Subject: Pilotless two-seat air taxi

We build light aircraft and sell them through regional dealers to operators of city hops and sightseeing flights. They now ask for a pilotless two-seat electric multirotor. Please design one. We expect to build 100 a year.

It carries two passengers of up to 90 kg each, side by side, each boarding from their own side. It should weigh no more than 450 kg empty and measure no more than 7 m over the turning blades. We want eight minutes of hover at full load with a fifth of the charge left, and a recharge within half an hour at a GB/T 20234.3 DC charger, whose plug nose is 63 mm across. Our ground equipment is for a 350 V drive system.

Dealers receive it by road. With the rotors and whatever carries them taken off, it must keep within the legal width of 2.55 m, and two mechanics must put it back together with hand tools.

Safety comes first. If any one electrical supply fails, it must still land under control at full load. A battery fire must stay out of the cabin for five minutes. Masses above the passengers must hold at 12 g forward. Landings at 0.5 m/s are routine; a drop from 0.2 m must leave the cabin sound. The doors must open from inside and outside with all power dead, and it must not take off with one unlatched. It flies in rain and stands outdoors down to -20 °C.

This is a premium product. Safety and mass come before price, but tooling has to pay for itself at our numbers.

We have machining, sheet metal, welding, tube work, woodworking, plastics, paint and electronics assembly, and suppliers for castings, forgings, mouldings, extrusions, printed parts, springs, gears and heat treatment. We do not laminate carbon and do not want to start for this aircraft.

# The design

### What it has to lift

Two passengers add 180 kg. Without laminated carbon I estimate about 529 kg empty, still to be weighed, so I size the aircraft for 710 kg, or 6.97 kN of thrust. The other cases are 1.8 times hover thrust in rough air, 3 g on hung masses in a hard landing, 12 g forward on masses overhead, and full load with one supply dead.

### Landing on half the electricity

The last case sets the layout. Six single rotors with one motor each would leave three after a supply fails, and three can't hold lift, pitch, roll and yaw together. Twelve single rotors in a ring 7 m across could be 1.44 m in diameter. They would need about the same power as coaxial pairs, but also twelve arms, twelve joints to undo for the road and a longer reach. I choose six arms with two rotors each, 1.85 m in diameter. They measure 6.17 m over the widest diagonal, and neighbouring discs clear each other by about 250 mm.

Two battery packs feed two channels that share no fuse or bus. The charging inlet is common to both, and contactors cut it off in flight. Each pack drives one rotor on every arm, three turning each way, so either can balance the aircraft alone.

### Torque at each rotor

In hover each rotor lifts 6970/12 = 581 N. Momentum theory gives 5.5 kW; with 1.27 for the coaxial loss and a rotor efficiency of 0.73 that becomes about 9.5 kW, or 56 N m at 1610 rpm. The bought outer-rotor motor is rated at 70 N m and peaks at 105, so it drives the propeller directly. A smaller geared motor would add twelve gearboxes.

On one pack each live rotor must lift 1162 N. I estimate 1300 N for 105 N m at 2200 rpm, so this takes 105 × 1162/1300 = 94 N m. That is above rated and below peak, with 12% of thrust in hand at the motors but only about 5% at the cells, less the drag of the idle blades in the wash: not shown to be enough even for a prompt landing.

The shaft runs in two 6205 bearings. Hover thrust on one of them gives an equivalent load near 0.9 kN and a life above 30,000 hours. The stator and magnet ring are shrunk on, steel against aluminium. At -20 °C the magnet ring's fit loses 11e-6 × 182 × 40 = 0.08 mm, which is all of it. Screws therefore carry the ring's torque, and a lug the stator's.

The propellers are laminated spruce, routed and painted.

### Energy and the 350 V supply

Each pack has 96 cells of 5 Ah in series and seven in parallel: 350 V × 35 Ah = 12.25 kWh. Hover takes 114 kW at the shafts, about 126 kW with losses. Four fifths of 24.5 kWh then lasts 9.3 minutes. On one pack the load is about 123 kW at the shafts and 136 kW with losses, or 390 A. That is 56 A a cell, against 60 allowed. Power grows with thrust to the power 1.5, so the cells leave (60/56)^(2/3) = 1.05, or 5% of thrust in hand. Even that is gone once the pack sags to 136,000/420 = 324 V, or 3.4 V a cell, and with a fifth of the charge left the cells sag below that. There this landing fails by calculation: each pack needs more cells in parallel, which add mass, or cells for more current. The 390 A is above the 200 A that each pack's service disconnect carries continuously and below its 500 A peak, which at best allows a prompt landing.

### Arms that come off for the road

A folding arm needs a hinge without play and cables that flex. Instead each arm is a 60 × 100 × 2.5 mm aluminium box tube that slides over a stub in the hub. Two fitted M10 bolts hold it, and its plugs mate as it is pushed home. Shims take up the play between the tubes.

The stubs are bolted between two 4 mm plates of 7075. At 1.8 times hover thrust a front arm puts 2 × 1046 N × 1.77 m = 3.7 kN m into its stub at the outermost hub bolt. With the bolt holes taken out, the 54 × 94 × 4 mm section sees about 173 MPa, against a yield of at least 240. Every flight also takes it from nothing to 96 MPa in hover, and higher at the holes' edges, so its fatigue life has to be worked out.

### A cabin hung from its roof

The rotors lift at the roof while people and batteries sit below. Two side frames of 80 × 40 × 4.5 mm aluminium box tube run from keel to roof. Left open at the front, each would take all the bending in its rear post. A slim pillar of tempered steel tube, 70 × 30 × 2 mm, behind each edge of the windscreen closes the frame to a ring. With walls of 3.5 and 1.5 mm the rings would collapse forward at about 11 g, where 12 are asked. The thicker walls weigh some 6 kg more and are at least 22% stronger: 11 × 1.22 = 13.4 g, or about 13 g with the heavier fairings overhead.

The belts end on rails bolted across the frames, so the seats carry no belt load.

### Fire behind the passengers

Packs under the seats would put a burning battery beneath people. I stack them behind the cabin, where they also balance the nose. A 0.5 mm stainless bulkhead and a stainless roof part their bay from the cabin. Each pack has a mica liner, a stainless lid under an aerogel mat, an inlet grille that swells shut, and a fan that blows overboard through a steel duct.

### Getting in without power

The door's front edge slopes with the windscreen, and its upright part is under half a metre long, too short to hang a door on. The doors therefore hinge at the roof and swing up 75°, under the lower blades. A 550 N gas spring lifts each one. A hand latch draws two sprung bolts by cable, from inside or outside, and nothing electric holds the door. Switches on the latch and bolts block arming. The frame flexes in flight, so the bolts have 8 mm of float each way.

### Landing gear as the spring

Skids need no brakes or dampers. Two arches of tempered steel tube, 45 × 80 × 2 mm, are the springs, with aluminium elbows and runners. A landing at 0.5 m/s is estimated at about 700 MPa, against a yield near 1000. As such landings are routine, the arches' life in fatigue is still to be calculated.

### Making a hundred a year

Body shells, fairings and door frames are vacuum-formed from flame-retardant ABS, with one cheap tool each; pressed metal skins of this shape would need dies. Plain ABS would save some 6 kg, but it feeds a fire. Formed walls need draft, and the body splits down the middle to get it. Brackets, plates and bulkhead are laser-cut, some with a fold or two. Tubes are bent soft and then aged or hardened, which avoids welds in the load path. Small pieces that follow the skin are printed in nylon. Controller cases, heat sinks and saddles are sawn from extrusions. Motor carriers, 1,200 a year, are turned, since their bearing seats need turning anyway.

Stators, magnet rings, power stages, cells, contactors, computers, sensors, seals and harnesses are bought.

### Cables

Feeders stay in the battery bay, on fused bus decks behind the bulkhead. Two power cores and a signal cable for each motor run through the hub and inside the arm. Each channel has its own 24 V supply and data bus, and isolated ports confine a shorted signal lead to one rotor.

### Assembly and service

Frames, floor, seats, bulkhead, packs and wiring go together in the open. The shells close round them, then come skids, hub, doors, windscreen, arms and propellers. With the battery cover and hoods off, every drive fuse is in reach, and the packs come out to the rear. The shells are bonded, so repairing them is slow.

### Check against the brief

- Two 90 kg passengers, each with a door: met, hover takes 56 N m of the rated 70.
- 450 kg empty: missed, at about 529 kg, some 12 kg of it for the thicker walls and the flame-retardant shells. Without carbon I see no cheap cure: will the buyer accept it?
- 7 m over the blades: met, 6.17 m.
- 2.55 m on the road: met, 2.41 m over the skids with the arms off.
- Refitting by two mechanics: two bolts an arm; to be tested.
- Eight minutes of hover: 9.3 calculated; to be tested.
- Half-hour recharge: 24.5 kWh at 70 kW is 21 minutes before the current tapers, at 14 A a cell, which the maker must allow; to be tested.
- GB/T inlet and 350 V: met, a 64 mm mouth for the 63 mm nose, and 96 cells in series.
- Landing on one supply: within peak torque by calculation, but missed with a fifth of the charge left, when the pack sags below 324 V and the cells pass their 60 A; stronger packs needed, then to be tested.
- Five minutes of fire: to be tested.
- 12 g overhead: about 13 g calculated, too close for an estimate; the rings' holes and joints must be worked out; to be tested.
- 0.5 m/s landing: to be tested.
- 0.2 m drop: the rear arch will probably take a set; the cabin is to be tested.
- Doors without power: met, by hand the bolts draw back 18 mm, and they reach 14 mm into their jambs.
- No take-off with a door unlatched: switches provided; to be tested.
- Rain and frost: seals and keyed fits provided; to be tested. The packs still lack a heater, which they need: at -20 °C cells give less current and mustn't be charged.
- 100 a year at a premium price: processes suit the number; not costed, so whether the tooling pays is open.

Other weak spots remain. Eight minutes means short hops only. The lower blades turn about 1.98 m above the ground, so nobody may approach while they run. The computers brake them at touchdown, or when a latch or the gate of the fenced pad opens on the ground, and start them only once an attendant outside the shut gate has seen the pad empty and released them. Each pad gets a kit with a gate switch and a release button, which report over the data link; on the ground a lost signal counts as an open gate. The kit isn't in the model yet. Stop and release are to be tested. An open door's edge hangs at about 1.6 m, and passengers must duck. That edge needs a soft rubber lip, and the door gap room for it: missed. The lip's section and the wider gap have to be worked out together with the door's seal. On each motor's control board only the length of their leads would keep some like plugs apart, so each has a key of its own. The propellers' margin against flutter is untested. They must be spun beyond 2200 rpm behind a guard before anyone flies.

Open points, none of them settled in the model that follows:

- Release waits for the door's lip and wider gap, stronger and heated packs, the pad's kit, the fatigue sums, those for the rings' holes and joints, the spin test, the test of the rotor stop and its release, and every test still open in the check above.
- It also waits for the buyer's answer on mass.

design.py (build123d, millimetres) builds the pieces and their assembly, and ends with product, the parts list, where each made piece names the folder of its shop programs. Its other words: bodies: what moves as one, the first standing still; joins: how the copies of a body hold; joints: a tree, each at 0 in the pose drawn; stops: copies that meet at the end of a range; loops: pins that close a linkage; couples: gears, screws, belts and cables; cables: drawn only; order: each copy with the way it comes from, and how far; show: about six seconds of the product at work; carries: the load of its use; yearly: how many are made in a year; spec: the ratings, loads, sizes and flows of such a product; drives: what moves each axis; tools: tool points with their payload; balances: it walks, flies, swims or balances. Part 1 of 6:

FILE: design.py
"""Pilotless two-seat air taxi: six arms, twelve coaxial rotors, gull-wing doors, skids. Nose toward -y, port toward +x."""
import functools
import math

from build123d import *


# ---------------------------------------------------------------- pod
# Control waterlines: z, front, widest at y, rear, half width, fullness ahead and behind.
POD = [(586, -1000, -750, -550, 16, 2.4, 2.4), (596, -1305, -700, -215, 370, 3.4, 3.2), (640, -1430, -620, 30, 545, 4.8, 3.5),
       (760, -1470, -480, 295, 640, 5, 3.6), (920, -1490, -330, 540, 668, 5, 3.6), (1120, -1502, -230, 740, 685, 5, 3.6),
       (1380, -1338, -200, 910, 705, 5, 3.6), (1650, -1068, -200, 960, 695, 5, 3.6), (1830, -820, -200, 975, 680, 5, 3.6),
       (1905, -710, -200, 990, 662, 4.8, 3.6), (1935, -645, -130, 875, 630, 4.3, 3.6), (1952, -604, -50, 798, 614, 4, 3.4),
       (1980, -600, -50, 790, 610, 4, 3.4)]
WAIST = POD[-1]
ROOF_Z = WAIST[0]
RIDGE, RIDGE_W = 2.5, 400  # a faint ridge along the middle gives the halves their draft
SKIN = 5.8
SEAM_Y, COVER_TOP, COVER_T, SEAM_GAP = 400, 1880, 4, 3  # side shells ahead of the seam; behind it the battery cover, and the tail cap over that
SEAM_SEAL, SEAM_SEAL_DEPTH, SEAM_SQUEEZE = (10, 14), SKIN + 3, 1.7  # sponge behind the seams: its laps on the fixed skin and on the cover
BOND, BUTT = 0.12, 0.18  # glue lines on curved faces and between trimmed edges
SKIN_TOLERANCE, SCATTER = 0.1, 0.1  # of the model, and of a formed wall

# Door outline seen from the side: y, z, corner radius.
DOOR = [(65, 1875, 45), (-660, 1875, 400), (-1250, 1245, 350), (-1232, 772, 130), (-300, 772, 400), (65, 1190, 550)]
DOOR_GAP, DOOR_BORDER, PANE, PANE_LAP = 4, 95, 2, 20
ARMREST = [(-100, 1238, 25), (-680, 1230, 90), (-745, 1102, 45), (-190, 1110, 40)]
ARMREST_RAIL = [(100, 1256, 0), (-692, 1248, 105), (-774, 1084, 60), (100, 1094, 0)]
OVERLAY = 3  # armrests, grille and bezels stand so far proud of the skin
ARMREST_SCREW = (-370, 1155)
SEAL_T, SEAL_LAP, SEAL_LIP, SEAL_SQUEEZE = 4, 18, 16, 1.4

# Windscreen outline in a plane that leans back: x, height along the slope, corner radius.
SCREEN_LEAN = 35
SCREEN_PLANE = Plane((0, 0, 0), (1, 0, 0), (0, -math.cos(math.radians(SCREEN_LEAN)), math.sin(math.radians(SCREEN_LEAN))))
SLOPE = Rot(90 - SCREEN_LEAN, 0, 0)  # the pieces that meet at the windscreen are drawn with its plane level
SCREEN = [(0, 25, 2500), (555, 80, 110), (600, 620, 3000), (545, 1185, 100), (-545, 1185, 100), (-600, 620, 3000), (-555, 80, 110)]
SCREEN_BORDER, SCREEN_LAP, SCREEN_GAP, SCREEN_T, SCREEN_FRAME_T = 55, 20, 2, 3, 3.6

GRILLE_Z, GRILLE_W, GRILLE_H = 842, 1040, 210
LOUVRES, LOUVRE_W, LOUVRE_H, LOUVRE_PITCH = 4, 840, 14, 26
SLASH_X, SLASH_W, SLASH_LEAN = 50, 24, 55  # two slanting bars cross the louvres
AIR_HOLES_X, AIR_HOLE, AIR_DUCT, AIR_DUCT_TOP, BLOWER_EYE, DUCT_T = (133, 171, 209, 247), 32, 160, 866, 90, 1.5  # fresh air, from behind the louvres to the blower
CABIN_VENTS_X, CABIN_VENTS_Y, LEAD_HOLE = (150, 210), 200, 10  # the cabin's air leaves under the belly
BLISTER, BLISTER_H, BELLY_AERIAL_AT, BELLY_AERIAL = ((90, 124), (140, 190)), 60, (-420, -110), (30, 60)  # blisters over the front saddles; the data link's blade
CHIN_Z, CHIN_W, CHIN_H, CHIN_CAMERA_X, BARREL_D = 660, 430, 58, 45, 20
BELLY_AT, BELLY_W, BELLY_L, ALTIMETER = (-465, -825, 596), 70, 180, (44, 110, 14)
HATCH_AT, HATCH_W, HATCH_H, HATCH_R, HATCH_HOLE, HATCH_SWING = (490, 1410), 130, 220, 30, 86, 120
HATCH_PIN, HATCH_EYE, HATCH_KNUCKLE, HATCH_RING, MAGNET, MAGNET_Z = (3, 60), 4, 36, (68, 85.9, 7), (12, 3), 1321
INLET_BORE, INLET_D, INLET_SUNK, INLET_NECK, INLET_FLANGE, INLET_PITCH_XY, INLET_BODY = 64, 76, 6, 30, (90, 5), 72, (70, 65)  # GB/T 20234.3, for the plug's 63 mm nose
BRACKET_T, BRACKET_W, BRACKET_FOOT, EARTH_STUD_X = 3, 100, 50, 75
INLET_STAY_T, INLET_STAY_X, INLET_STAY_LEG, INLET_STAY_PITCH = 4, 625, 58, 70  # it takes the push of the plug from the bracket to a post
BAY_VENTS_X, BAY_VENTS_Y, VENT, VENT_SLOT = (100, 160, 220, 280, 340), (480, 540), 36, 2.4  # the packs' air comes in under the tail
DUCT_D, DUCT_FLANGE, DUCT_SEAL_T, OUTLET_VENT_R = 136, 10, 6, 44  # and leaves through a duct behind each fan
GRIP_AT, GRIP_D, GRIP_DEPTH = (300, 1720), 50, 22
HUB_WINDOW_Y, HUB_WINDOW_W, HUB_WINDOW_D, HUB_WINDOW_T, HUB_WINDOW_LAP = -520, 165, 64, 2, 12
CLEATS_Z, CLEAT_W, CLEAT_X, CLEAT_SCREW_Y, CLEAT_END = (1235, 1830), 40, 595, 428, 442  # ties between shells and frame, which also take the cover's screws
BELLY_CLEAT, TAIL_CLEAT, INSERT = (200, 880), (300, 915, 1850), (6, 10)
PEG_X, PEG_D, PEG_L, PEG_PLAY = 620, 12, 56, 0.3  # the cover hangs on two pegs while its screws are out
SILL_Y, SILL_X, SILL_H = -660, 545, 14

# ---------------------------------------------------------------- hub and arms
# Arms: azimuth, radius of the root joint, radius of the rotor axis.
ARMS = [(0, 830, 2040), (60, 1020, 2155), (120, 1020, 2155), (180, 830, 2040), (240, 870, 2155), (300, 870, 2155)]
JOINT_Z, DIHEDRAL, JOINT_GAP = 2203, 2, 50
HUB_SKIN = 3
# Control rings of the hub fairing, each from a socket's tip to the crotch beside it: four points along the socket
# (share of the way from waist to joint, half width, z), then shoulder and crotch (share of the waist's radius, z).
HUB_RIM = [(1.7, 25, 2205), (1.4, 57, 2205), (0.85, 57, 2202), (0.22, 84, 2135), (1.025, 2037), (1.008, 2011)]
HUB_BAND, BAND_DRAFT = (8, 8, 11, 16, 14, 9), 0.4  # the wall is upright so far each side of the rim, where it is routed
HUB_UPPER = [[(*plan, z + band) for (*plan, z), band in zip(HUB_RIM, HUB_BAND)],
             [(1.69, 24, 2250), (1.4, 56, 2250), (0.85, 56, 2250), (0.21, 83, 2190), (1.019, 2082), (1.003, 2046)],
             [(1.55, 14, 2288), (1.35, 35, 2288), (0.82, 37, 2287), (0.05, 64, 2228), (0.91, 2145), (0.9, 2115)],
             [(1.05, 8, 2290), (0.9, 22, 2286), (0.55, 32, 2268), (-0.2, 56, 2226), (0.74, 2176), (0.73, 2152)],
             [(-0.4, 8, 2222), (-0.45, 22, 2218), (-0.55, 36, 2210), (-0.8, 56, 2194), (0.55, 2172), (0.54, 2162)],
             [(0.3, 2164)], [(0.1, 2164)]]
HUB_LOWER = [[(*plan, z - band) for (*plan, z), band in zip(HUB_RIM, HUB_BAND)],
             [(1.69, 24, 2160), (1.4, 56, 2160), (0.85, 56, 2154), (0.21, 82, 2094), (1.021, 2012), (1.007, 1998)],
             [(1.55, 14, 2120), (1.35, 35, 2120), (0.82, 37, 2114), (0.16, 70, 2066), (1.014, 2003), (1.005, 1994)],
             [(1.05, 8, 2122), (0.9, 21, 2118), (0.55, 33, 2098), (0.09, 66, 2044), (1.008, 1996), (1.004, 1990)],
             [(0.22, 7, 2072), (0.19, 20, 2068), (0.13, 34, 2056), (0.04, 64, 2022), (1.004, 1990), (1.002, 1987)],
             [(0.02, 7, 2018), (0.02, 20, 2017), (0.02, 34, 2013), (0.01, 64, 2000), (1.002, 1985), (1.001, 1984)],
             [(0, 7, ROOF_Z), (0, 20, ROOF_Z), (0, 34, ROOF_Z), (0, 64, ROOF_Z), (1, ROOF_Z), (1, ROOF_Z)]]
HUB_LOFT = [(9, 0.07), (13, 0.07)]
HUB_FAN = (1.5, 4.5, 8, 12, 17, 30)  # degrees from the arm at which the round rings of the crown have their points
FAIRING_ROOT, FAIRING_TIP, FAIRING_T = (120, 162), (116, 135), 1.2  # ovals: width, height
FAIRING_END, RIB_T = 118, 8  # short of the rotor axis
SPAR, SPAR_WALL, SPAR_R, SPAR_END = (60, 100), 2.5, 5, 108
STUB, STUB_WALL, STUB_R, STUB_BEND = (54, 94), 4, 7, 300
STUB_OUT, STUB_KNEE, STUB_SLOPE, STUB_IN = 175, 95, 22, 690
# The spar's moment enters the stub at the root bolts and, through a collar and an insert that back the two tubes' flats, at the stub's end
SPAR_COLLAR, SPAR_COLLAR_R, SPAR_COLLAR_L, INSERT_WEB, SPAR_PLAY = (82, 138), 26, 12, 8, 1.2  # windows bear on two faces of the spar; epoxy is injected at the other two
SHIM_T, STUB_SHIM, CHEEK_SHIM = 0.4, (SPAR_COLLAR_L, 38), (50, 78)  # picked at assembly to suit the two tubes
ROOT_PLUG, ROOT_NOSE, ROOT_PLUG_SCREW_Z = (25, 36), (12, 28, 14), 10  # each drive's connector mates as the arm is pushed home
ROOT_GAPS, ROOT_SEAL, SPAR_PLUG, SPONGE_SQUEEZE = (3.5, 0.5), (-31, -22, -12), (70, 90), 1  # sponge keeps rain out of the hub: from, step and to along the arm
ROOT_SEAL_MOUTH = [(38.5, -92, 22), (57.5, -52, 100), (62, 1, 220), (54, 45, 80), (37.5, 75, 16)]  # half outline of the seal where it fills a socket of the hub
ROOT_BOLT_Z, ROOT_ACCESS, STUB_BOLTS, PLATE_TIE_R = 28, 24, (485, 575, 665), 240
# Sleeves between the stubs' walls, and ties that keep the top plate from buckling behind the rear stubs: bore, outside, length
HUB_SLEEVES = {"Stub sleeve": (13.4, 18, STUB[1] - 2 * STUB_WALL), "Root sleeve": (11.4, 16, STUB[0] - 2 * STUB_WALL), "Plate tie": (13.4, 18, STUB[1])}
HUB_PLATE_T, HUB_PLATE_R, HUB_BOLTS_Y = 4, 235, (-250, -90, 75)
BOW_POST_X, HUB_STAY_X, HUB_STAY, HUB_STAY_Z = 245, 268, (22, 12), (1660, 1720)  # these take the lift of the front and the rear arms down to the frames
# A tray under the hub keeps hands in the cabin from the drives' cores: half outline, and its two pairs of posts
HUB_HATCH_D, HUB_COVER_T, HUB_COVER_Y, HUB_COVER, HUB_COVER_POSTS = 236, 0.6, 340, [(135, -135, 30), (135, 150, 60), (262, 290, 20), (262, 400, 0)], ((110, -110), (151, 262))
LIDAR_Y, LIDAR_Z, LIDAR_EYE, LIDAR_FOOT_Y, LIDAR_BRACKET_T = -462, 2103, (64, 14, 18), -400, 2  # its eye is level with the hub's window: width, height, middle
LEAD_Y, CORE_D, SIGNAL_D, CORE_PITCH_Z = 14.5, 6.5, 6, 6.6  # each drive has two power cores and a signal cable, one over another beside the sleeves
LANE_X, LANE_PITCH, LANES_Z, SIGNAL_RISER_Y = 20, 15, (2066, 2106), 325  # they come into the hub from behind, each channel on its own side and level

# ---------------------------------------------------------------- rotor drives
MOTOR_FOOT, MOTOR_PLATE_T = 93.5, 5  # each motor stands so far from the arm's axis
TIP_FRAME_X, TIP_FRAME_T, TIP_WAIST, PLATE_SCREW_Y, DRIVE_CABLE_X = 102, 12, 42, 60, -15
FOOT_D, FOOT_T, FOOT_SCREW_R, LEAD_R, LEAD_PITCH = 200, 8, 88, 77, 14
LEAD_BUSH = (6.7, 8.8, FOOT_T)  # keeps a motor's lead off the edges of its hole: bore, outside, length
FOOT_HOLE, FOOT_HOLE_R, FOOT_HOLE_PITCH = 24, 79, 21  # cooling air
BEARING_BORE, BEARING_D, BEARING_W, INNER_RING_D, BEARINGS_Z = 25, 52, 15, 33.6, (26, 69)  # 6205
CLIP_Z, CLIP_D, CLIP_GROOVE = BEARINGS_Z[1] + BEARING_W, 55, 2.15  # DIN 472
STATOR_BORE, STATOR_D, STATOR_Z, STATOR_H, STATOR_SLOTS, AIR_GAP = 120, 172, 34, 42, 24, 1
STATOR_TOP, SPOKES, SPOKE_W = STATOR_Z + STATOR_H, 6, 6
CARRIER_WINDOWS, CAP_WINDOWS = (33.5, 56, 6.5), (50, 85, 8)  # inner and outer radius, corner
RING_D, RING_BORE, RING_Z, MAGNETS = 190, 182, (16, 100), 28
RING_GROOVES_Z, RING_GROOVE = (26, 55, 82), (6, 1)  # they part the bell into four ribs: width, depth
CAP_D, CAP_Z, CAP_TOP, PROP_SEAT, SPIGOT_D, PROP_SCREW_R, PROP_SCREWS = 225, 92, 103, 116, 40, 35, 6
SHRINK_FIT, BEARING_FIT = 0.08, 0.01  # stator on its carrier, magnet ring on its cap; bearing seats k5 and M7
KEY_R, KEY_D, RING_SCREW_COUNT = 63, 12, 3  # frost loosens the shrink fits, so a lug and screws carry the torque
# Turned outlines from the free end toward the chuck: diameter, z.
CARRIER_TOP = [(63, 89), (64, 88.5), (64, STATOR_TOP), (STATOR_BORE - 2, STATOR_TOP), (STATOR_BORE + SHRINK_FIT, STATOR_TOP - 1),
               (STATOR_BORE + SHRINK_FIT, STATOR_Z),
               (124, STATOR_Z), (124, FOOT_T), (FOOT_D - 1, FOOT_T), (FOOT_D, FOOT_T - 0.5)]
CARRIER_BORE = [(BEARING_D + 2, 89), (BEARING_D - BEARING_FIT, 88), (BEARING_D - BEARING_FIT, BEARINGS_Z[0]), (46, BEARINGS_Z[0]), (46, 22)]
CARRIER_FOOT = [(FOOT_D - 1, 0), (FOOT_D, 0.5), (FOOT_D, FOOT_T - 0.5)]
CARRIER_RECESS = [(117, 0), (116, 0.5), (116, 22), (46, 22)]
CAP_FRONT = [(91, PROP_SEAT), (92, PROP_SEAT - 0.5), (92, CAP_TOP), (CAP_D - 2, CAP_TOP), (CAP_D, CAP_TOP - 1)]
CAP_BACK = [(32, CLIP_Z), (33, CLIP_Z + 0.5), (33, CAP_Z), (RING_BORE - 1, CAP_Z), (RING_BORE + SHRINK_FIT, CAP_Z + 0.5), (RING_BORE + SHRINK_FIT, RING_Z[1]),
            (CAP_D - 1, RING_Z[1]), (CAP_D, RING_Z[1] + 0.5), (CAP_D, CAP_TOP - 1)]
CAP_BORE = [(BEARING_BORE + 1.6, CLIP_Z), (BEARING_BORE + 0.03, CLIP_Z + 0.8), (BEARING_BORE + 0.03, PROP_SEAT - 1), (BEARING_BORE + 2, PROP_SEAT)]
SHAFT_BORE, SHAFT_THREAD, NUT_T = 18, (1.5, 15, 27.5), 9  # M25: pitch, from, to; lock nut KMK 5
SHAFT_STEM = [(22.6, 15), (BEARING_BORE + BEARING_FIT, 16.2), (BEARING_BORE + BEARING_FIT, PROP_SEAT), (SPIGOT_D, PROP_SEAT), (SPIGOT_D, PROP_SEAT + 2)]
SHAFT_HEAD = [(SPIGOT_D - 2, 128), (SPIGOT_D, 127), (SPIGOT_D, PROP_SEAT + 2)]
SPACER_L, INNER_SPACER, OUTER_SPACER = BEARINGS_Z[1] - BEARINGS_Z[0] - BEARING_W, (25.2, 32), (46, 51.9)

# Control sections of a blade: radius, chord, sweep, pitch angle, thickness.
# The pitch takes the motor's 105 N m at its 2200 rpm. Wood wants a section 11 % thick, and thickest well forward, to be stiff in twist
BLADE = [(0, 116, 0, 0, 40), (70, 116, 0, 0, 40), (130, 70, 0, 28, 24), (220, 240, -10, 31, 22), (380, 225, -10, 12, 18),
         (560, 150, 0, 9, 16), (760, 115, 0, 7, 12), (925, 90, -5, 5, 9), (925, 24, -20, 5, 0)]
CHORD_AT = (0.5, 0.5, 0.2, -0.2, -0.5, -0.5)  # control points across the chord, from the leading edge
SHANK_FOIL, BACK_FOIL, FACE_FOIL = (0, 1, 0.45, 0.45, 1, 0), (0, 0.9, 1.3, 0.35, 0.15, 0), (0, -0.6, -0.4, -0.05, -0.15, 0)
PROP_HUB_D, PROP_HUB_T, CLAMP_D, CLAMP_T = 104, 40, 96, 5
BLADE_AZIMUTHS = [(291, 300), (189, 235), (335, 250), (281, 275), (245, 335), (335, 260)]  # upper and lower, by arm

ESC_Y, ESC_L, ESC_W, ESC_H, ESC_BEVEL, ESC_LIP, ESC_WALL, ESC_CAP_T, PLAIN_CAP_T = 96, 220, 62, 152, 20, 87, 2, 4, 2
ESC_SCREW_Z, ESC_PORTS = 81.5, [(y, s * z) for y, z in ((16.5, 70.5), (56.5, 52)) for s in (1, -1)]
GLAND_Y, GLAND_PITCH, GROMMET_HOLE, GROMMET_BORE = 33, 42, 28, 22  # sealant fills the grommet round its cables and beds the end caps
SINK_X, SINK_W, SINK_L, SINK_BASE, FIN_H, FIN_T, FINS_X, SINK_SCREW_Z = 25, 70, 150, 3, 16, 2, (6.25, 15.5, 24.5, 33.75), 36
BOARD_T, BOARD_Y, DRIVER_BOARD = 1.6, 10.1, (ESC_L - 0.4, ESC_H - 2 * ESC_WALL - 0.4)
# The plugs stand at the board's two ends, where a finger reaches them while the caps are off; each has a key of its own
DRIVER_PLUGS = {"24 V and CAN": (-100, 52), "Position lamp": (-100, 24), "Hall sensors": (-100, -22), "Power stage sensors": (99, -46), "Programming": (99, 58),
                **{f"Gates of phase {k}": (92, 28 * k - 46) for k in (1, 2, 3)}}
DC_TERMINAL = (-80, 26, 10)  # x, underside, half pitch
BANK_SCREW, BANK_EAR_T = (-90, 32), 9  # two screws through the case's face hold the capacitors' end of the power stage
LAMP_D, LAMP_L, LAMP_SCREW_Z = 56, 105, 56

# ---------------------------------------------------------------- cabin frame
FRAME, FRAME_WALL, FRAME_R, FRAME_BEND, FRAME_X = (40, 80), 4.5, 6, 240, 385
KEEL_Z, KEEL_SLOPE, KEEL_KNEE, POST_Y, HEADER_Z = 695, 25, -119, 330, 1992
FRAME_PATH = [(-1312, KEEL_Z), (KEEL_KNEE, KEEL_Z), (POST_Y, KEEL_Z + (POST_Y - KEEL_KNEE) * math.tan(math.radians(KEEL_SLOPE))), (POST_Y, HEADER_Z), (-410, HEADER_Z)]
# A pillar of tempered steel tube behind each edge of the windscreen closes the frame to a ring. It is bent in a plane that leans outward from its two bolts.
PILLAR, PILLAR_WALL, PILLAR_R, PILLAR_BEND, PILLAR_LEAN, PILLAR_X, PILLAR_TAIL = (70, 30), 2, 4, 350, 24, 440, 28
PILLAR_ENDS, PILLAR_KNEES, PILLAR_HOLE = ((-380, HEADER_Z), (-1180, KEEL_Z)), ((-690, 1810), (-1262, 1215)), (452, -1186, 84, 100)  # y and z; its way through the floor
PILLAR_BUSH, PILLAR_SLEEVE = (13, 17.9, 62), (13.4, 18, FRAME[0] - 2 * FRAME_WALL)  # bore, outside, length; the frame is reamed through the bushes
# Sleeves keep the bolts from crushing the frame: bore, outside, length. Each goes in through one wall and stands on the other.
CRUSH_SLEEVES = {"Hub sleeve": (10.4, 14, FRAME[1] - FRAME_WALL), "Lug sleeve": (10.4, 14, FRAME[0] - FRAME_WALL),
                 "Frame sleeve": (9, 12, FRAME[1] - FRAME_WALL), "Bow sleeve": (6.2, 11, FRAME[1] - FRAME_WALL)}
FLOOR_T, BULKHEAD_T, BULKHEAD_Y, HUB_Z = 2.5, 0.5, POST_Y + FRAME[1] / 2, HEADER_Z + FRAME[1] / 2
FLOOR_Z = KEEL_Z + FRAME[1] / 2 + FLOOR_T
FLOOR = [(445, -1385, 60), (562, -1220, 300), (582, -1000, 900), (582, -225, 30)]
FLOOR_WINDOWS, FLOOR_WINDOW_Y, FLOOR_WINDOW_L = ((-485, 130), (-245, 200), (318, 70), (485, 130)), -426, 224  # under the seats: middle and width
BULKHEAD_EDGE, BULKHEAD_FLANGE, BULKHEAD_SEAL = SKIN + 2.5, (1160, 24), (12, SKIN - 3, SKIN + 9)  # fire sealant closes what the seals leave open
BAY_ROOF_Z, BAY_ROOF_T, ROOF_RIVETS_X, STAY_NOTCH = 1897, 0.4, (90, 240, 390, 540), (312, 34)
BEARER, BEARER_WALL, BEARER_R, BEARER_GAP, BEARERS_Y = (20, 40), 2, 3, 0.1, (-1130, -895)  # under the passengers' feet
BEARER_L = 2 * (FRAME_X - BEARER_GAP) - FRAME[0]  # their ends are fitted and bedded in epoxy on the keels, which the front arch draws inward as it springs
FLOOR_RIVETS_Y, BEARER_RIVETS_X, RIVET_HOLE = (-1130, -1010, -887, -730, -420), (150, 310, 345), 4.9
LOOM_HOLE, LOOM_BORE, LOOM_X, COMPUTER_LOOM, NETWORK_LOOM, BULKHEAD_LOOM_Z, HUB_LOOM_X = 44, 36, 35, (105, -417), (200, -375), 1680, 280

# ---------------------------------------------------------------- skids
SKID, SKID_R, SKID_X, SKID_SPLAY = (45, 80), 12, 1170, 55
ARCH_WALL, ELBOW_WALL, RUNNER_WALL = 2, 4, 2.5
ARCHES = [(-1160, -1242, 560, 550), (595, 388, 750, 470)]  # y of the foot, y and z of the top, bend radius
ELBOW_BEND, ELBOW_LEG = 125, 120
SLEEVE_L, SLEEVE_PLAY, COLLAR_T, SLEEVE_SCREWS, SLEEVE_CORE = 58, 0.3, 3, (18, 48), (25, 17)
SADDLE_X, SADDLE_L, SADDLE_W, SADDLE_TOP, SADDLE_FLANGE, SADDLE_SCREW = 347, 110, 126, 42, 14, (40, 54)
STRUT_D, STRUT_BORE, STRUT_HOLE, STRUT_PITCH, LUG_T = 32, 14, 36, 56, 36  # two struts to a saddle, one behind the other, take the skids' drag as a couple
LUGS = [((-72, 58, 114, 164), [(-28, 141), (44, 130)]), ((-104, 18, 140, 224), [(-28, 209), (-90, 165)])]  # box and bolts
LUG_HOLE = (-85, 203, 22)  # lightens the rear lug: y, z, diameter

# ---------------------------------------------------------------- doors
HINGE_X, HINGE_Z, DOOR_SWING, BOWS_Y, BOW_T, BOW_H, EYE_R = 667, 1923, 75, (-322, 48), 12, 46, 15
LEAF_T, LEAF_SEAT, LEAF_SCREWS_Z, LUG_SLOT = 10, (1802, 1860), (1810, 1828, 1846), (16, 46)
SPRING_SPACER = (8.3, 14, 6)
PIN_D, PIN_L, LONG_PIN_L, SPRING_TOP, SPRING_FOOT = 8, 10.2, 16.2, (657.5, 1815), (615, 1576)  # the shut door is just past its spring's dead point
SPRING_STROKE, SPRING_EYE, SPRING_END, SPRING_TUBE, SPRING_ROD, SPRING_GUIDE, PISTON = 100, (16, 10), 20, (18, 185), 8, 30, (14, 8)
STILE_Z, STILE_DEPTH, STILE_SCREWS_Z = (1410, 1850), 24, (1420, 1462, 1600, 1790)
HAND_LOOP = (605, 1425, 18)  # the passenger draws the door down by a loop in the stile: inner edge, foot, width of its bar
RAIL, RAIL_WALL, RAIL_R, RAIL_X, RAIL_INSET, RAIL_RUN, RAIL_PAD = 25, 1.5, 2, 648, 45, 400, 60
KEEPER_X, KEEPER_SCREWS_Z, KEEPER_END, KEEPER_PLAY = 679, (1440, 1495), 1266, 0.2  # it bears on the tongue close by the striker
LATCH_AT, LATCH_D, LATCH_SWING, HANDLE_L, LATCH_SEAT = (-205, 1172), 22, 45, 140, OVERLAY + BOND + BUTT
TONGUE_L, TONGUE_W, TONGUE_T, TONGUE_DEPTH, TONGUE_RISE, SPINDLE, KNOB_R = 308, 28, 6, 27, 26, 8, 150
# The latch draws two sprung bolts by cables, from outside or inside; they hold the door's front and lower edges: side of the outline, and way along it
BOLT_EDGES, BOLT_DEPTH, BOLT_BODY, BOLT_D, BOLT_NOSE, BOLT_L, BOLT_STROKE = {"front": (2, 285), "rear": (4, 240)}, 28, (16, 52), 8, 24, 44, 18
BOLT_BLOCK, BOLT_BLOCK_X, BOLT_JAMB_X, BOLT_FLOAT, BOLT_SENSOR_X, BOLT_SENSOR_L = (40, 42), (24, 54), (-60, 14), 8, 6, 22  # the bolts float in their jambs as the frame flexes
CRANK_R, CABLE_STOP, DOOR_WIRE, DOOR_CABLE, DOOR_CABLE_PITCH = 24, (36, 70, 28), 1.5, 5, 9

# ---------------------------------------------------------------- seats and cabin
SEAT_X, SEAT_Z, SEAT_FRONT, SEAT_KNEE, RECLINE, PAN_T = 300, 862, -610, -85, 14, 2.5
BACK = [(215, 105, 30), (255, 560, 900), (150, 990, 130)]  # half outline: across, up the back, radius
CUSHION = [(235, -620, 90), (220, -95, 40)]
CUSHION_T, BACK_T, DISH_T, BOLSTER, HEADREST = 86, 92, 50, 72, (190, 160, 850)
CORE, CORE_PITCH, CORE_COVER, SEAT_CORES, BACK_CORES = 66, 80, 22, (-357, 5, 6), (415, 5, 7)  # pockets soften the cushions from behind: middle, columns, rows
BELT_W, BELT_T, BUCKLE_V, BELT_SLOT, CHEST_V, LAP_X = 45, 1.5, 160, (95, 730), 600, 240
# The lap belts end on a rail across the keels, the shoulder straps on reels on a rail across the posts: side, wall, length
LAP_RAIL, LAP_RUN, SHOULDER_RAIL, SHOULDER_Z, RAIL_CORNER_R = (40, 3, 1090), 130, (40, 3, 810), 1608, 4
ANCHOR, ANCHOR_T, ANCHOR_BOLT, ANCHOR_SLOT, ANCHOR_SLOT_Z, REEL, REEL_TANG = (38, 48, 62), 3, 22, 6, 32, (70, 60, 76), (96, 30, 3)
BEAMS_Y, BEAM_L, BEAM_T, BEAM_FLANGE, SEAT_BOLT_X = (-540, -270), 1040, 2.5, 42, 170
STAY_V, STAY_Z, STAY_W, STAY_T, STAY_FOOT = 620, 1405, 36, 3, 44
CAMERA_POST_D, CAMERA_POST_L = 20, 662
BEAM_GROMMET = (CAMERA_POST_D, 14, BEAM_T)  # for the stop button's leads, in the front beam's spare hole
CONSOLE_Y, CONSOLE, CONSOLE_T, CONSOLE_FLANGE, CONSOLE_DRAFT = -815, (230, 370, 112), 2.5, 20, 8
MASTER_Y, MASTER_DEPTH, PANEL_HOLE = 40, 40, 22.5  # a key switch for each channel's 24 V
GUARD_D, GUARD_H, GUARD_T, GUARD_DECK, GUARD_EAR = 64, 138, 3, 94, (42, 4)  # the stop button stands between the seats, sunk in a collar
DISPLAY_Y, DISPLAY_KNEE, DISPLAY_LEAN, DISPLAY_ARM_W, DISPLAY_ARM_T, DISPLAY_FOOT = -1080, 1080, 30, 130, 5, 90
DISPLAY_HOLE, DISPLAY_HOLE_PITCH = 70, 90  # they lighten the arm
INTERFACE_Y, INTERFACE_BOARD, INTERFACE_INSET, STANDOFF = 85, (160, 100), 6, 10  # each side of the console's middle
OUTLETS = ["Flight computer 1", "Flight computer 2", "Flight computer 3", "Hub splitter", "Battery monitor", "Network switch", "Outlet 1", "Outlet 2"]
OUTLET_PITCH, OUTLET_Y = 15, -32
INTERFACE_PLUGS = {**{name: (OUTLET_PITCH * (k - len(OUTLETS) // 2), OUTLET_Y) for k, name in enumerate(OUTLETS)}, "24 V rail": (-73, -8),
                   "Stop button": (56, 42), "Contactor coils": (68, 24), "Latch sensor": (-18, 42), "Front bolt sensor": (-4, 42), "Rear bolt sensor": (10, 42), "Programming": (-40, 42)}

# ---------------------------------------------------------------- battery packs
PACKS_Z, PACK, PACK_T, LID_T, LID_LIP, PACK_EAR, PACK_BOLTS_Z, LID_SCREWS_Y = (1170, 1400), (720, 330, 200), 2, 0.4, 22, 48, (30, 155), (60, 270)
CELL_D, CELL_L, CELL_PITCH, CELLS, MODULE_X, MODULE_PITCH, MODULES = 21.7, 70, 22.5, (24, 7), -78, 79, 4  # 21700 cells
PACK_GLANDS_Y, PACK_GLAND_Z, FEEDER_X, FEEDER_Z, FEEDER_D = (75, 135, 195, 255), 115, (500, 455), (1655, 1622), 14
EAR_H, EAR_BAR_T, FAN_X, FAN_Z, FAN, FAN_BORE, FAN_PITCH = 162, 5, 280, 100, (120, 38), 115, 105
AIR_SLOT_W, INLET_SLOTS, INLET_PITCH, INLET_H, GUARD_SLOTS, GUARD_PITCH, BAFFLE_W = 6, 13, 20, 120, 11, 9.5, 20
# A burning pack is shut in by mica, a steel lid under a mat, and a grille that swells shut; its smoke leaves through the fan and a steel duct.
LINER_T, MAT_T, DAMPER, DISCONNECT_AT, BRAID_HOLE = 0.8, 5, (270, 140, 12), (130, 178), 20
PACK_FLOOR = PACK_T + LINER_T

# ---------------------------------------------------------------- bus decks, on the bulkhead behind the battery cover
DECK_X, DECK_Z, DECK_W, DECK_EDGES, DECK_T, POST_L, DECK_POST_X, DECK_POSTS_Y = 152, 1835, 296, (-66, 48), 6, (18, 34), 139, (-56, 36)
# Both bars lie on the deck's face, and every contact is screwed metal on metal, with no laminate in its grip.
BUS, BUS_T, BUS_Y, BUS_PITCH, BUS_SCREWS_X, FEEDER_LUG_X, FEEDER_LUG = (-96, 132, 20), 5, -36, 32, (-64, 80), 122, (3, 15, 40)  # lug: palm, barrel, length
FUSE_PITCH, FUSE_BODY, FUSE_TAB_X, FUSE_TAB_T, CORES_Z = 36, (32, -8, 42, 30), 8, 1.5, 16.6
BUS_COVER_T, BUS_COVER_FOOT, FEEDER_CLEAT, FEEDER_CLEAT_Y, TRANSIT = 2, -110, (32, 16, 48, 20), -123, (210, 30, 12)

# ---------------------------------------------------------------- bought boxes: width, depth, height, pitch of two M4 holes
UNITS = {"Display": (300, 190, 16, 60), "Converter": (180, 110, 45, 160), "Backup battery": (150, 70, 65, 120),
         "Contactor": (58, 58, 72, 40), "Pack fuse": (120, 44, 50, 100), "Battery monitor": (130, 70, 24, 110), "Lidar": (90, 56, 28, 70),
         "Aerial": (70, 70, 16, 40), "Signal splitter": (90, 44, 24, 70), "Charge contactor": (44, 44, 58, 30), "Precharge relay": (76, 34, 40, 60),
         "Auxiliary breaker": (76, 34, 40, 60), "Service disconnect": (80, 36, 44, 60), "Charge controller": (130, 70, 30, 110), "Rail fuse": (60, 26, 30, 40)}
# Those on the floor have a flange instead, and are screwed down from above
FLANGED_UNITS = {"Flight computer": (107, 57, 40), "Radar": (110, 44, 70), "Data link": (110, 80, 30), "Cabin blower": (120, 120, 38), "Network switch": (110, 80, 36)}
UNIT_EAR, UNIT_FLANGE_T = 12, 3

# ---------------------------------------------------------------- metric fasteners by thread size
# A screw in a tapped hole or a clinch nut gets threadlocker, and the nuts have nylon inserts. Bolted faces are left bare, which bonds all metal together.
PITCH = {3: 0.5, 4: 0.7, 5: 0.8, 6: 1, 8: 1.25, 10: 1.5, 12: 1.75, 16: 1.5}
CLEAR = {3: 3.4, 4: 4.5, 5: 5.5, 6: 6.6, 8: 9, 10: 10.2, 12: 12.2}
# Fitted bolts DIN 609, whose ground shank fills the reamed holes of every wall: shank, length, thread, flats, head. Their washers: bore, outside, thickness.
FITTED, FITTED_WASHER = {10: (11, 80, 19.5, 16, 6.4), 12: (13, 125, 22.5, 18, 7.5)}, {10: (11, 20, 2), 12: (13, 24, 2.5)}
SOCKET_HEAD = {3: (5.5, 2.5), 4: (7, 3), 5: (8.5, 4), 6: (10, 5), 8: (13, 6), 10: (16, 8), 12: (18, 10)}
BLIND_RIVET_D, BLIND_RIVET_HEAD, BLIND_RIVET_RIM, BLIND_RIVET_CROWN, BLIND_RIVET_BULB, BLIND_RIVET_MANDREL = 4.8, 10.1, 0.7, 2, 7, 2.95
BUTTON_HEAD = {4: (7.6, 2.2, 2.5), 5: (9.5, 2.75, 3), 6: (10.5, 3.3, 4), 8: (14, 4.4, 5)}
CLINCH_NUT, STANDOFF_D = {4: (5.4, 7.9, 2), 5: (6.4, 8.7, 2), 6: (8.7, 11, 4)}, 4.2  # shank, body, height
POST_STUD = 12
LOCK_NUT, WASHER = {5: (8, 4.7, 6.2), 6: (10, 5.2, 7), 8: (13, 6.8, 9.2), 10: (16, 8.4, 11.4), 12: (18, 10.8, 14.4)}, (6.4, 18, 1.6)


# ================================================================ free-form skins
def faired(rows, count, ease):
    """Rows on the cubic B-spline that the given rows control, closer together at its ends."""
    spans, out = len(rows) - 3, []
    knots = [0] * 3 + list(range(spans + 1)) + [spans] * 3
    for i in range(count):
        t = spans * (i / (count - 1) - ease * math.sin(2 * math.pi * i / (count - 1)))
        k = min(int(t), spans - 1)
        d = list(rows[k:k + 4])
        for r in (1, 2, 3):
            for j in range(3, r - 1, -1):
                a = (t - knots[k + j]) / (knots[k + j + 4 - r] - knots[k + j])
                d[j] = [p + (q - p) * a for p, q in zip(d[j - 1], d[j])]
        out.append(d[3])
    return out


def superellipse(c, s, n):
    return (abs(c) ** n + abs(s) ** n) ** (-1 / n)


def waterline(z, front, mid, rear, half, ahead, behind, count=56):
    ring = []
    for k in range(count):
        c, s = -math.sin(2 * math.pi * k / count), math.cos(2 * math.pi * k / count)
        n, long = (ahead, mid - front) if s < 0 else (behind, rear - mid)
        r = superellipse(c, s, n)
        ring.append(Vector(half * r * c, mid + long * r * s, z))
    return ring


def polar(r, degrees, z=0):
    return Vector(r * math.cos(math.radians(degrees)), r * math.sin(math.radians(degrees)), z)


def ridge(x):
    return math.tan(math.radians(RIDGE)) * max(0, RIDGE_W - abs(x)) ** 2 / (2 * RIDGE_W)


def waist(degrees):
    """The radius of the neck, where the hub fairing stands on the pod."""
    _, front, mid, rear, half, ahead, behind = WAIST
    r = half
    for _ in range(8):
        x, y, _ = polar(r, degrees)
        r *= superellipse(x / half, (abs(y - mid) - ridge(x)) / (rear - mid if y > mid else mid - front), behind if y > mid else ahead)
    return r


def normals(net, capped):
    """The outward normals of a skin. Its rings run upward; ring number capped is flat, the other ends are upright."""
    out, last = [], len(net) - 1
    for j, ring in enumerate(net):
        rises = [b - a if 0 < j < last else Vector(0, 0, 1) for a, b in zip(net[max(j - 1, 0)], net[min(j + 1, last)])]
        out.append([Vector(0, 0, 1 if j else -1) if j == capped else (ring[(k + 1) % len(ring)] - ring[k - 1]).cross(rise).normalized() for k, rise in enumerate(rises)])
    return out


def sunk(net, depth, capped):
    return [[p - n * depth for p, n in zip(*rows)] for rows in zip(net, normals(net, capped))]


def loop(ring):
    return Wire([Edge.make_spline(ring, periodic=True, parameters=list(range(len(ring) + 1)))])


def plumb(ring, rim):
    return [Vector(p.X, p.Y, r.Z) for p, r in zip(ring, rim)]


def layer(net, outer, inner, capped=None, rim=None):
    """The wall between two depths under a skin, lofted through its rings; an end that isn't level runs on upright to the rim."""
    sides, faces = [[loop(ring) for ring in sunk(net, depth, capped)] for depth in (outer, inner)], []
    for wires in sides:
        faces += Shell.make_loft(wires).faces()
    for j in (0, len(net) - 1):
        pair = [wires[j] for wires in sides]
        if j == capped:
            faces += [Face(w) for w in pair]
        elif all(abs(p.Z - net[j][0].Z) < 1e-6 for p in net[j]):
            faces.append(Face(pair[0], [pair[1]]))
        else:
            edge = [pair[0], *(loop(plumb(sunk(net, depth, capped)[j], rim)) for depth in (outer, inner - BAND_DRAFT)), pair[1]]
            faces += [face for strip in zip(edge, edge[1:]) for face in Shell.make_loft(strip, ruled=True).faces()]
    return Solid(Shell(faces))


def moulded(part, tolerance=SKIN_TOLERANCE):
    """Gives a free-form skin its modelling tolerance; at the kernel's 1e-7 mm, metres of loft can't be meshed."""
    return part.scale(1e-7 / tolerance, about=(0, 0, 0)).scale(tolerance / 1e-7, about=(0, 0, 0))


@functools.cache
def pod_net():
    net = [waterline(*row) for row in faired(POD, 31, 0.12)]
    return [[p + n * ridge(p.X if j else 0) for p, n in zip(*rows)] for j, rows in enumerate(zip(net, normals(net, 0)))]


@functools.cache
def pod_layer(outer, inner, rear=False):
    """A layer of the pod's skin; the loft's seam lies at the far end from the piece that is cut from it."""
    return layer([ring[len(ring) // 2:] + ring[:len(ring) // 2] if rear else ring for ring in pod_net()], outer, inner, capped=0)


@functools.cache
def pod_core(depth):
    """All that lies deeper than depth under the pod's skin."""
    return Solid.make_loft([loop(ring) for ring in sunk(pod_net(), depth, 0)])


def on_skin(inside, way=(1, 0, 0)):
    """Where a line from inside the pod leaves its skin, with z along the outward normal."""
    return facing(*max(pod_layer(0, SKIN).find_intersection_points(Axis(inside, way)), key=lambda hit: hit[0].dot(Vector(way))))


def hub_ring(row):
    """One control ring all round the six arms, smoothed to two points a span."""
    points = []
    for azimuth, joint, _ in ARMS:
        for side in (-1, 1):
            half = []
            for k, angle in enumerate(HUB_FAN):
                if len(point := row[min(k, len(row) - 1)]) == 2:
                    half.append(polar(point[0] * waist(azimuth + side * angle), azimuth + side * angle, point[1]))
                else:
                    off = math.degrees(math.asin(point[1] / waist(azimuth)))
                    foot = polar(waist(azimuth + side * off), off).X
                    half.append(polar(foot + point[0] * (joint - foot), azimuth, point[2]) + polar(side * point[1], azimuth + 90))
            points += half[::-1] if side < 0 else half[:-1]
    for _ in range(2):
        points = [p for a, b, c in zip(points[-1:] + points, points, points[1:] + points[:1]) for p in ((a + b * 6 + c) / 8, (b + c) / 2)]
    return (points[22:] + points[:22])[::2]  # it starts at the port socket's tip


@functools.cache
def hub_net(upper):
    fit = [waist(math.degrees(math.atan2(p.Y, p.X))) / math.hypot(p.X, p.Y) for p in hub_ring(HUB_LOWER[-1])]
    rings = [[Vector(p.X * f, p.Y * f, p.Z) for p, f in zip(hub_ring(row), fit)] for row in (HUB_UPPER if upper else HUB_LOWER[::-1])]
    return faired(rings, *HUB_LOFT[upper])


@functools.cache
def hub_shell(upper, outer=0, inner=HUB_SKIN):
    """The hub fairing above or below its rim, with its six sockets."""
    return layer(hub_net(upper), outer, inner, len(hub_net(upper)) - 1 if upper else None, hub_ring(HUB_RIM))


@functools.cache
def hub_quarter(upper):
    """The port side, with its sockets cut off at the joints."""
    ends = [Rot(0, 0, azimuth) * span(joint - JOINT_GAP / 2, joint + 300, -150, 150, 2050, 2400) for azimuth, joint, _ in ARMS if polar(1, azimuth).X > 0]
    window = [prism(Plane.XY.offset(ROOF_Z), hub_window_outline())] * upper
    return hub_shell(upper) - [span(-1500, BUTT / 2, -1500, 1500, 0, 3000), *ends, *window]


# ================================================================ sketches and features
def outline(corners, inset=0):
    """A sketch of straight sides and round corners (u, v, radius), drawn in by inset."""
    points = [Vector(u, v) for u, v, _ in corners]
    turn = math.copysign(1, sum(a.cross(b).Z for a, b in zip(points, points[1:] + points[:1])))
    with BuildSketch(mode=Mode.PRIVATE) as sketch:
        with BuildLine():
            arcs = []
            for k, p in enumerate(points):
                a, b = (p - points[k - 1]).normalized(), (points[(k + 1) % len(points)] - p).normalized()
                bend = math.atan2(a.cross(b).Z, a.dot(b))
                p += Vector(-a.Y - b.Y, a.X + b.X) * (turn * inset / (1 + a.dot(b)))
                r = corners[k][2] and max(corners[k][2] - inset * turn * math.copysign(1, bend), min(corners[k][2], 20))
                reach = r * math.tan(abs(bend) / 2)
                arcs.append((p - a * reach, p + b * reach))
                if r:
                    TangentArc(*arcs[-1], tangent=a)
            for before, after in zip(arcs, arcs[1:] + arcs[:1]):
                Line(before[1], after[0])
        make_face()
    return sketch.sketch


def prism(plane, sketch, length=2500):
    return Solid.extrude(plane * sketch.face(), plane.z_dir * length)


def door_prism(inset):
    return prism(Plane.YZ.offset(400), outline(DOOR, inset))


def screen_prism(inset):
    return prism(SCREEN_PLANE.offset(1200), outline(SCREEN, inset))


def span(x0, x1, y0, y1, z0, z1):
    return Solid.make_box(x1 - x0, y1 - y0, z1 - z0, Plane((x0, y0, z0)))


def both_sides(half):
    return half + [(-u, v, r) for u, v, r in half[::-1]]


def band(points, t, r):
    """The section of a folded sheet along its middle line, with the inner radius r at each fold."""
    points, sides = [Vector(*p) for p in points], ([], [])
    for k, p in enumerate(points):
        a = (p - points[k - 1] if k else points[1] - p).normalized()
        b = (points[k + 1] - p).normalized() if k + 1 < len(points) else a
        for side, s in zip(sides, (1, -1)):
            q, turn = p + Vector(-a.Y - b.Y, a.X + b.X) * (s * t / 2 / (1 + a.dot(b))), s * round(a.cross(b).Z, 6)
            side.append((q.X, q.Y, turn and (r if turn > 0 else r + t)))
    return outline(sides[0] + sides[1][::-1])


def box_section(width, height, wall, r):
    with BuildSketch(mode=Mode.PRIVATE) as sketch:
        RectangleRounded(width, height, r)
        RectangleRounded(width - 2 * wall, height - 2 * wall, r - wall, mode=Mode.SUBTRACT)
    return sketch.sketch


def bent_tube(corners, section, bend):
    """A tube bent in the XY plane; the section's width lies in that plane."""
    with BuildPart(mode=Mode.PRIVATE) as tube:
        with BuildLine() as path:
            FilletPolyline(*corners, radius=bend)
        heading = Vector(*corners[1]) - Vector(*corners[0])
        sweep(Plane(corners[0], Vector(0, 0, 1).cross(heading), heading) * section, path.wire())
    return tube.part


def turned(points):
    """Half a section through the axis, from diameters and heights."""
    points = [p for k, p in enumerate(points) if p != points[k - 1]]
    return Plane.XZ * outline([(d / 2, z, 0) for d, z in points])


def spoked(inner, outer, r):
    """The windows between the spokes of a wheel."""
    with BuildSketch(mode=Mode.PRIVATE) as sketch:
        Circle(outer)
        Circle(inner, mode=Mode.SUBTRACT)
        with PolarLocations(outer / 2, SPOKES):
            Rectangle(outer + 2, SPOKE_W, mode=Mode.SUBTRACT)
        fillet(sketch.vertices(), r)
    return sketch.sketch


def drill(places, d, depth, lead=1):
    """Plain holes down the -z of each place."""
    add([at * Solid.make_cylinder(d / 2, depth + lead, Plane.XY.offset(-depth)) for at in places], mode=Mode.SUBTRACT)

def tap(places, d, depth):
    """Blind threads down the -z of each place, with the core drilled three pitches deeper."""
    core, deep = d - PITCH[d], depth + 3 * PITCH[d]
    hole = Solid.revolve(turned([(0, 1), (d, 1), (d, -depth), (core, -depth), (core, -deep), (0, -deep - 0.3 * core)]).face(), 360, Axis.Z)
    add([at * hole for at in places], mode=Mode.SUBTRACT)


def facing(point, direction):
    return Plane(point, z_dir=direction).location


def within(parents, *children):
    return [parent * child for parent in parents for child in children]


def seen_from(place, places):
    return within([place.inverse()], *places)


def circle_of(r, count, z=0, start=0):
    return [Rot(0, 0, start + 360 * k / count) * Pos(r, 0, z) for k in range(count)]


def pair(x, y=0, z=0):
    return [Pos(x, y, z), Pos(-x, y, z)]


def mirrored(at):
    """A place on the port side, carried over to starboard with its x and z."""
    other = lambda v: Vector(-v.X, v.Y, v.Z)
    return Plane(other(at.position), other(at.x_axis.direction), other(at.z_axis.direction)).location


def port_and_starboard(places):
    return [*places, *map(mirrored, places)]


# ================================================================ where things stand
HERE, FLIP = Location(), Rot(180, 0, 0)
X, Y, Z = Vector(1, 0, 0), Vector(0, 1, 0), Vector(0, 0, 1)
FOOT, HEAD = (Align.CENTER, Align.CENTER, Align.MIN), (Align.CENTER, Align.CENTER, Align.MAX)


def unit_screws(name, places, sheet):
    """The two screws that hold a bought box from the far side of its sheet."""
    return within(places, *(at * FLIP for at in pair(UNITS[name][3] / 2, 0, -sheet)))


def unit_ears(name):
    """The two screws in the flange of a box on the floor."""
    w, d, _ = FLANGED_UNITS[name]
    return [Pos(s * (w + UNIT_EAR) / 2, s * (d - UNIT_EAR) / 2, UNIT_FLANGE_T) for s in (1, -1)]


def door_screw(y, z):
    """A screw through the door's skin, in the plane of the flat piece that it holds."""
    at = on_skin((0, y, z))
    return Plane(at.position, Y, (n := at.z_axis.direction) - Y * n.Y).location


def square_to(at, way):
    """A place on the skin, turned so that its x runs along a way."""
    return Plane(at.position, way - (n := at.z_axis.direction) * n.dot(way), n).location


def door_edge(side, run):
    """A place on the edge of the door's opening, with x toward the door's middle."""
    start, end = (Vector(0, y, z) for y, z, _ in DOOR[side:side + 2])
    along = (end - start).normalized()
    return square_to(on_skin(start + along * run), X.cross(along))


def post_bolts(heights, stack):
    """Bolts from behind through the frames' posts, their heads on a stack so thick."""
    return [facing((s * FRAME_X, BULKHEAD_Y + stack, z), Y) for s in (1, -1) for z in heights]


# Hub
STUB_Z, HUB_TOP = HUB_Z + HUB_PLATE_T + STUB[1] / 2, HUB_Z + 2 * HUB_PLATE_T + STUB[1]
KNEE = polar(-STUB_KNEE, DIHEDRAL)
STUB_PATH = [tuple(polar(STUB_OUT, DIHEDRAL))[:2], (KNEE.X, KNEE.Y), (KNEE.X - (KNEE.Y + JOINT_Z - STUB_Z) / math.tan(math.radians(STUB_SLOPE)), STUB_Z - JOINT_Z),
             (-STUB_IN, STUB_Z - JOINT_Z)]
JOINTS = [Rot(0, 0, azimuth) * Pos(joint, 0, JOINT_Z) for azimuth, joint, _ in ARMS]
STUB_BOLT_AT = [Pos(-u, 0, HUB_TOP - JOINT_Z) for u in STUB_BOLTS]
PLATE_TIES = [Rot(0, 0, azimuth) * Pos(PLATE_TIE_R, 0, HUB_TOP) for azimuth, *_ in ARMS[1:3]]
PLATE_BOLTS = within(JOINTS, *STUB_BOLT_AT) + PLATE_TIES
HUB_STAY_Y = BULKHEAD_Y + BULKHEAD_T + HUB_STAY[1] / 2
HUB_STAY_BOLTS = post_bolts(HUB_STAY_Z, BULKHEAD_T + HUB_STAY[1])
HUB_SCREWS = pair(BOW_POST_X, BOWS_Y[0], HUB_Z + HUB_PLATE_T) + pair(HUB_STAY_X, HUB_STAY_Y, HUB_Z + HUB_PLATE_T)
HUB_BOLTS = [at for y in HUB_BOLTS_Y for at in pair(FRAME_X, y, HUB_Z + HUB_PLATE_T)]
# Each pack drives one rotor of every arm, upper and lower in turn, and so three of each hand.
PACK_OF_DRIVE = [(arm + lower) % 2 for arm in range(len(ARMS)) for lower in (0, 1)]
LIDAR, AERIALS = [Pos(0, LIDAR_Y, LIDAR_Z)], [Rot(0, 0, a) * Pos(175, 0, HUB_TOP) for a in (30, 150)]
LIDAR_FOOT_SCREWS = pair(UNITS["Lidar"][3] / 2, LIDAR_FOOT_Y, HUB_Z + HUB_PLATE_T + LIDAR_BRACKET_T)
COVER_POSTS = [at * FLIP for x, y in HUB_COVER_POSTS for at in pair(x, y, HUB_Z)]
SPLITTER = [at * FLIP for at in pair(50, 175, HUB_Z)]
HUB_UNIT_SCREWS = unit_screws("Signal splitter", SPLITTER, HUB_PLATE_T)

# Arms and drives; each lower drive is the upper one turned over about the arm.
ROOTS = within(JOINTS, Rot(0, -DIHEDRAL, 0))
REACH = [rotor - joint for _, joint, rotor in ARMS]
ARM_KINDS = {"Side": (0, 3), "Rear": (1, 2), "Front": (4, 5)}
ROOT_BOLT_AT = [facing((0, SPAR[0] / 2, s * ROOT_BOLT_Z), Y) for s in (1, -1)]
ROOT_SLEEVE_AT = within(ROOT_BOLT_AT, Pos(0, 0, (STUB[0] - SPAR[0]) / 2 - STUB_WALL))
STUB_END = Pos(STUB_OUT - SPAR_COLLAR_L / 2, 0, 0)
ROOT_PLUG_SCREWS = [facing((STUB_OUT + 1 + ROOT_PLUG[0] / 2, SPAR[0] / 2, s * ROOT_PLUG_SCREW_Z), Y) for s in (1, -1)]
SPAR_EXITS = within([HERE, FLIP], facing((DRIVE_CABLE_X - 1, SPAR[0] / 2, 0), Y))
TIPS = [root * Pos(reach, 0, 0) for root, reach in zip(ROOTS, REACH)]
DRIVES = within(TIPS, HERE, FLIP)
MOTORS, ESCS = within(DRIVES, Pos(0, 0, MOTOR_FOOT)), within(DRIVES, Pos(0, ESC_Y, 0))
ROTORS = [motor * Rot(0, 0, (BLADE_AZIMUTHS[k // 2][k % 2] - ARMS[k // 2][0]) * (-1) ** k) for k, motor in enumerate(MOTORS)]
FOOT_SCREWS = [at * FLIP for at in circle_of(FOOT_SCREW_R, 4, -MOTOR_PLATE_T, 45)]
FOOT_HOLES = [Rot(0, 0, 90 * k + j * FOOT_HOLE_PITCH) * Pos(FOOT_HOLE_R, 0) for k in (1, 2, 3) for j in (-1, 0, 1)]
RING_SCREWS = within(circle_of(RING_D / 2, RING_SCREW_COUNT, (CAP_Z + RING_Z[1]) / 2), facing((0, 0, 0), X))
PLATE_SCREWS = pair(TIP_FRAME_X, PLATE_SCREW_Y) + pair(TIP_FRAME_X, -PLATE_SCREW_Y)
LEAD_HOLES = [Pos(LEAD_R, k * LEAD_PITCH) for k in (-2, -1, 0, 1)]  # Hall sensors, then three phases
ESC_SCREWS = [facing((x, ESC_WALL + 1, z), Y) for x in (TIP_FRAME_X, -TIP_FRAME_X) for z in (ESC_SCREW_Z, -ESC_SCREW_Z)]
ESC_CAP_TAPS = [facing((s * ESC_L / 2, y, z), X * s) for s in (1, -1) for y, z in ESC_PORTS]
ESC_CAP_SCREWS = [at * Pos(0, 0, ESC_CAP_T if at.position.X > 0 else PLAIN_CAP_T) for at in ESC_CAP_TAPS]
GLANDS = [facing((ESC_L / 2 + ESC_CAP_T, GLAND_Y, k * GLAND_PITCH), X) for k in (-1, 0, 1)]
SINK_SCREWS = [facing((SINK_X, ESC_W + SINK_BASE, s * SINK_SCREW_Z), Y) for s in (1, -1)]
BANK_SCREWS = [facing((BANK_SCREW[0], ESC_W, s * BANK_SCREW[1]), Y) for s in (1, -1)]
LAMP_SCREWS = [facing((6, 0, s * LAMP_SCREW_Z), X) for s in (1, -1)]
LAMPS = [TIPS[k] * Pos(SPAR_END, 0, 0) for k in ARM_KINDS["Side"]]

# Skids
SPLAY = Vector(-math.cos(math.radians(SKID_SPLAY)), 0, math.sin(math.radians(SKID_SPLAY)))
RUNNER_Z = (SKID[1] / 2 - SKID_R) * SPLAY.Z - (SKID[0] / 2 - SKID_R) * SPLAY.X + SKID_R
FEET = [Vector(SKID_X, foot, RUNNER_Z) for foot, *_ in ARCHES]
KNEES = [foot + SPLAY * ((z - RUNNER_Z) / SPLAY.Z) + Y * (y - foot.Y) for foot, (_, y, z, _) in zip(FEET, ARCHES)]
LEGS, RUNS = [(knee - foot).normalized() for foot, knee in zip(FEET, KNEES)], [Y, -Y]
ELBOW_ANGLES = [leg.get_angle(run) for leg, run in zip(LEGS, RUNS)]
ELBOW_L = [round(ELBOW_BEND / math.tan(math.radians(angle / 2)) + ELBOW_LEG) for angle in ELBOW_ANGLES]
ARCH_AT = [Plane((0, knee.Y, knee.Z), X, (0, leg.Y, leg.Z)).location for knee, leg in zip(KNEES, LEGS)]
ELBOWS = [[Plane((s * foot.X, foot.Y, foot.Z), run, run.cross(Vector(s * leg.X, leg.Y, leg.Z))).location for s in (1, -1)] for foot, leg, run in zip(FEET, LEGS, RUNS)]
SKID_OUT = Y.cross(SPLAY)
LEG_SLEEVES = [Plane(foot + leg * (length + COLLAR_T), leg.cross(SKID_OUT), leg).location for foot, leg, length in zip(FEET, LEGS, ELBOW_L)]
RUNNER_SLEEVES = [Plane(foot + run * (length + COLLAR_T), run.cross(SKID_OUT), run).location for foot, run, length in zip(FEET, RUNS, ELBOW_L)]
TWISTS = [math.degrees(math.atan((n := X.cross(leg)).dot(at.y_axis.direction) / n.dot(at.x_axis.direction))) for leg, at in zip(LEGS, LEG_SLEEVES)]
RUNNER_L = FEET[1].Y - FEET[0].Y - sum(ELBOW_L) - 4 * COLLAR_T
RUNNER_AT = Plane(FEET[0] + Y * (ELBOW_L[0] + 2 * COLLAR_T), Y, SKID_OUT).location
LEG_SCREWS = [port_and_starboard([at * Rot(0, 0, twist) * facing((0, SKID[0] / 2, COLLAR_T + s), Y) for s in SLEEVE_SCREWS]) for at, twist in zip(LEG_SLEEVES, TWISTS)]
RUNNER_SCREW_AT = [Pos(x, 0, SKID[0] / 2) for s in SLEEVE_SCREWS for x in (s, RUNNER_L - s)]
SADDLES = within(ARCH_AT, *pair(SADDLE_X))
SADDLE_SCREWS = [at * FLIP for s in (1, -1) for at in pair(SADDLE_SCREW[0], s * SADDLE_SCREW[1], -10.5)]
STRUT_SEATS = [Pos(0, -STRUT_PITCH * k) for k in (0, 1)]
STRUTS = [within(SADDLES[2 * k:2 * k + 2], *STRUT_SEATS) for k in (0, 1)]
STRUT_BOLTS = [within(struts, Pos(0, 0, box[3])) for struts, (box, _) in zip(STRUTS, LUGS)]
LUG_BOLTS = [at * facing((s * (FRAME_X + FRAME[0] / 2), *bolt), X * s) for at, (_, bolts) in zip(ARCH_AT, LUGS) for s in (1, -1) for bolt in bolts]

# Cabin frame, seats and electrics
FRAMES = [Plane.YZ.offset(s * FRAME_X).location for s in (1, -1)]
BULKHEAD_BACK = BULKHEAD_Y + BULKHEAD_T
PILLAR_TOP, PILLAR_FOOT = (Vector(PILLAR_X, *end) for end in PILLAR_ENDS)
PILLAR_WAY = (PILLAR_FOOT - PILLAR_TOP).normalized()
PILLAR_OUT = PILLAR_WAY.cross(X) + X * math.tan(math.radians(PILLAR_LEAN))
PILLARS = [Plane((s * PILLAR_X, *PILLAR_ENDS[0]), PILLAR_WAY, PILLAR_WAY.cross(Vector(s * PILLAR_OUT.X, PILLAR_OUT.Y, PILLAR_OUT.Z))).location for s in (1, -1)]
PILLAR_BOLTS = [facing((s * (FRAME_X + FRAME[0] / 2 + PILLAR_BUSH[2]), *end), X * s) for s in (1, -1) for end in PILLAR_ENDS]
FLOOR_RIVETS = [at for y in FLOOR_RIVETS_Y for at in pair(FRAME_X, y, FLOOR_Z)]
BEARERS = [Pos(0, y, FLOOR_Z - FLOOR_T - BEARER[1] / 2) for y in BEARERS_Y]
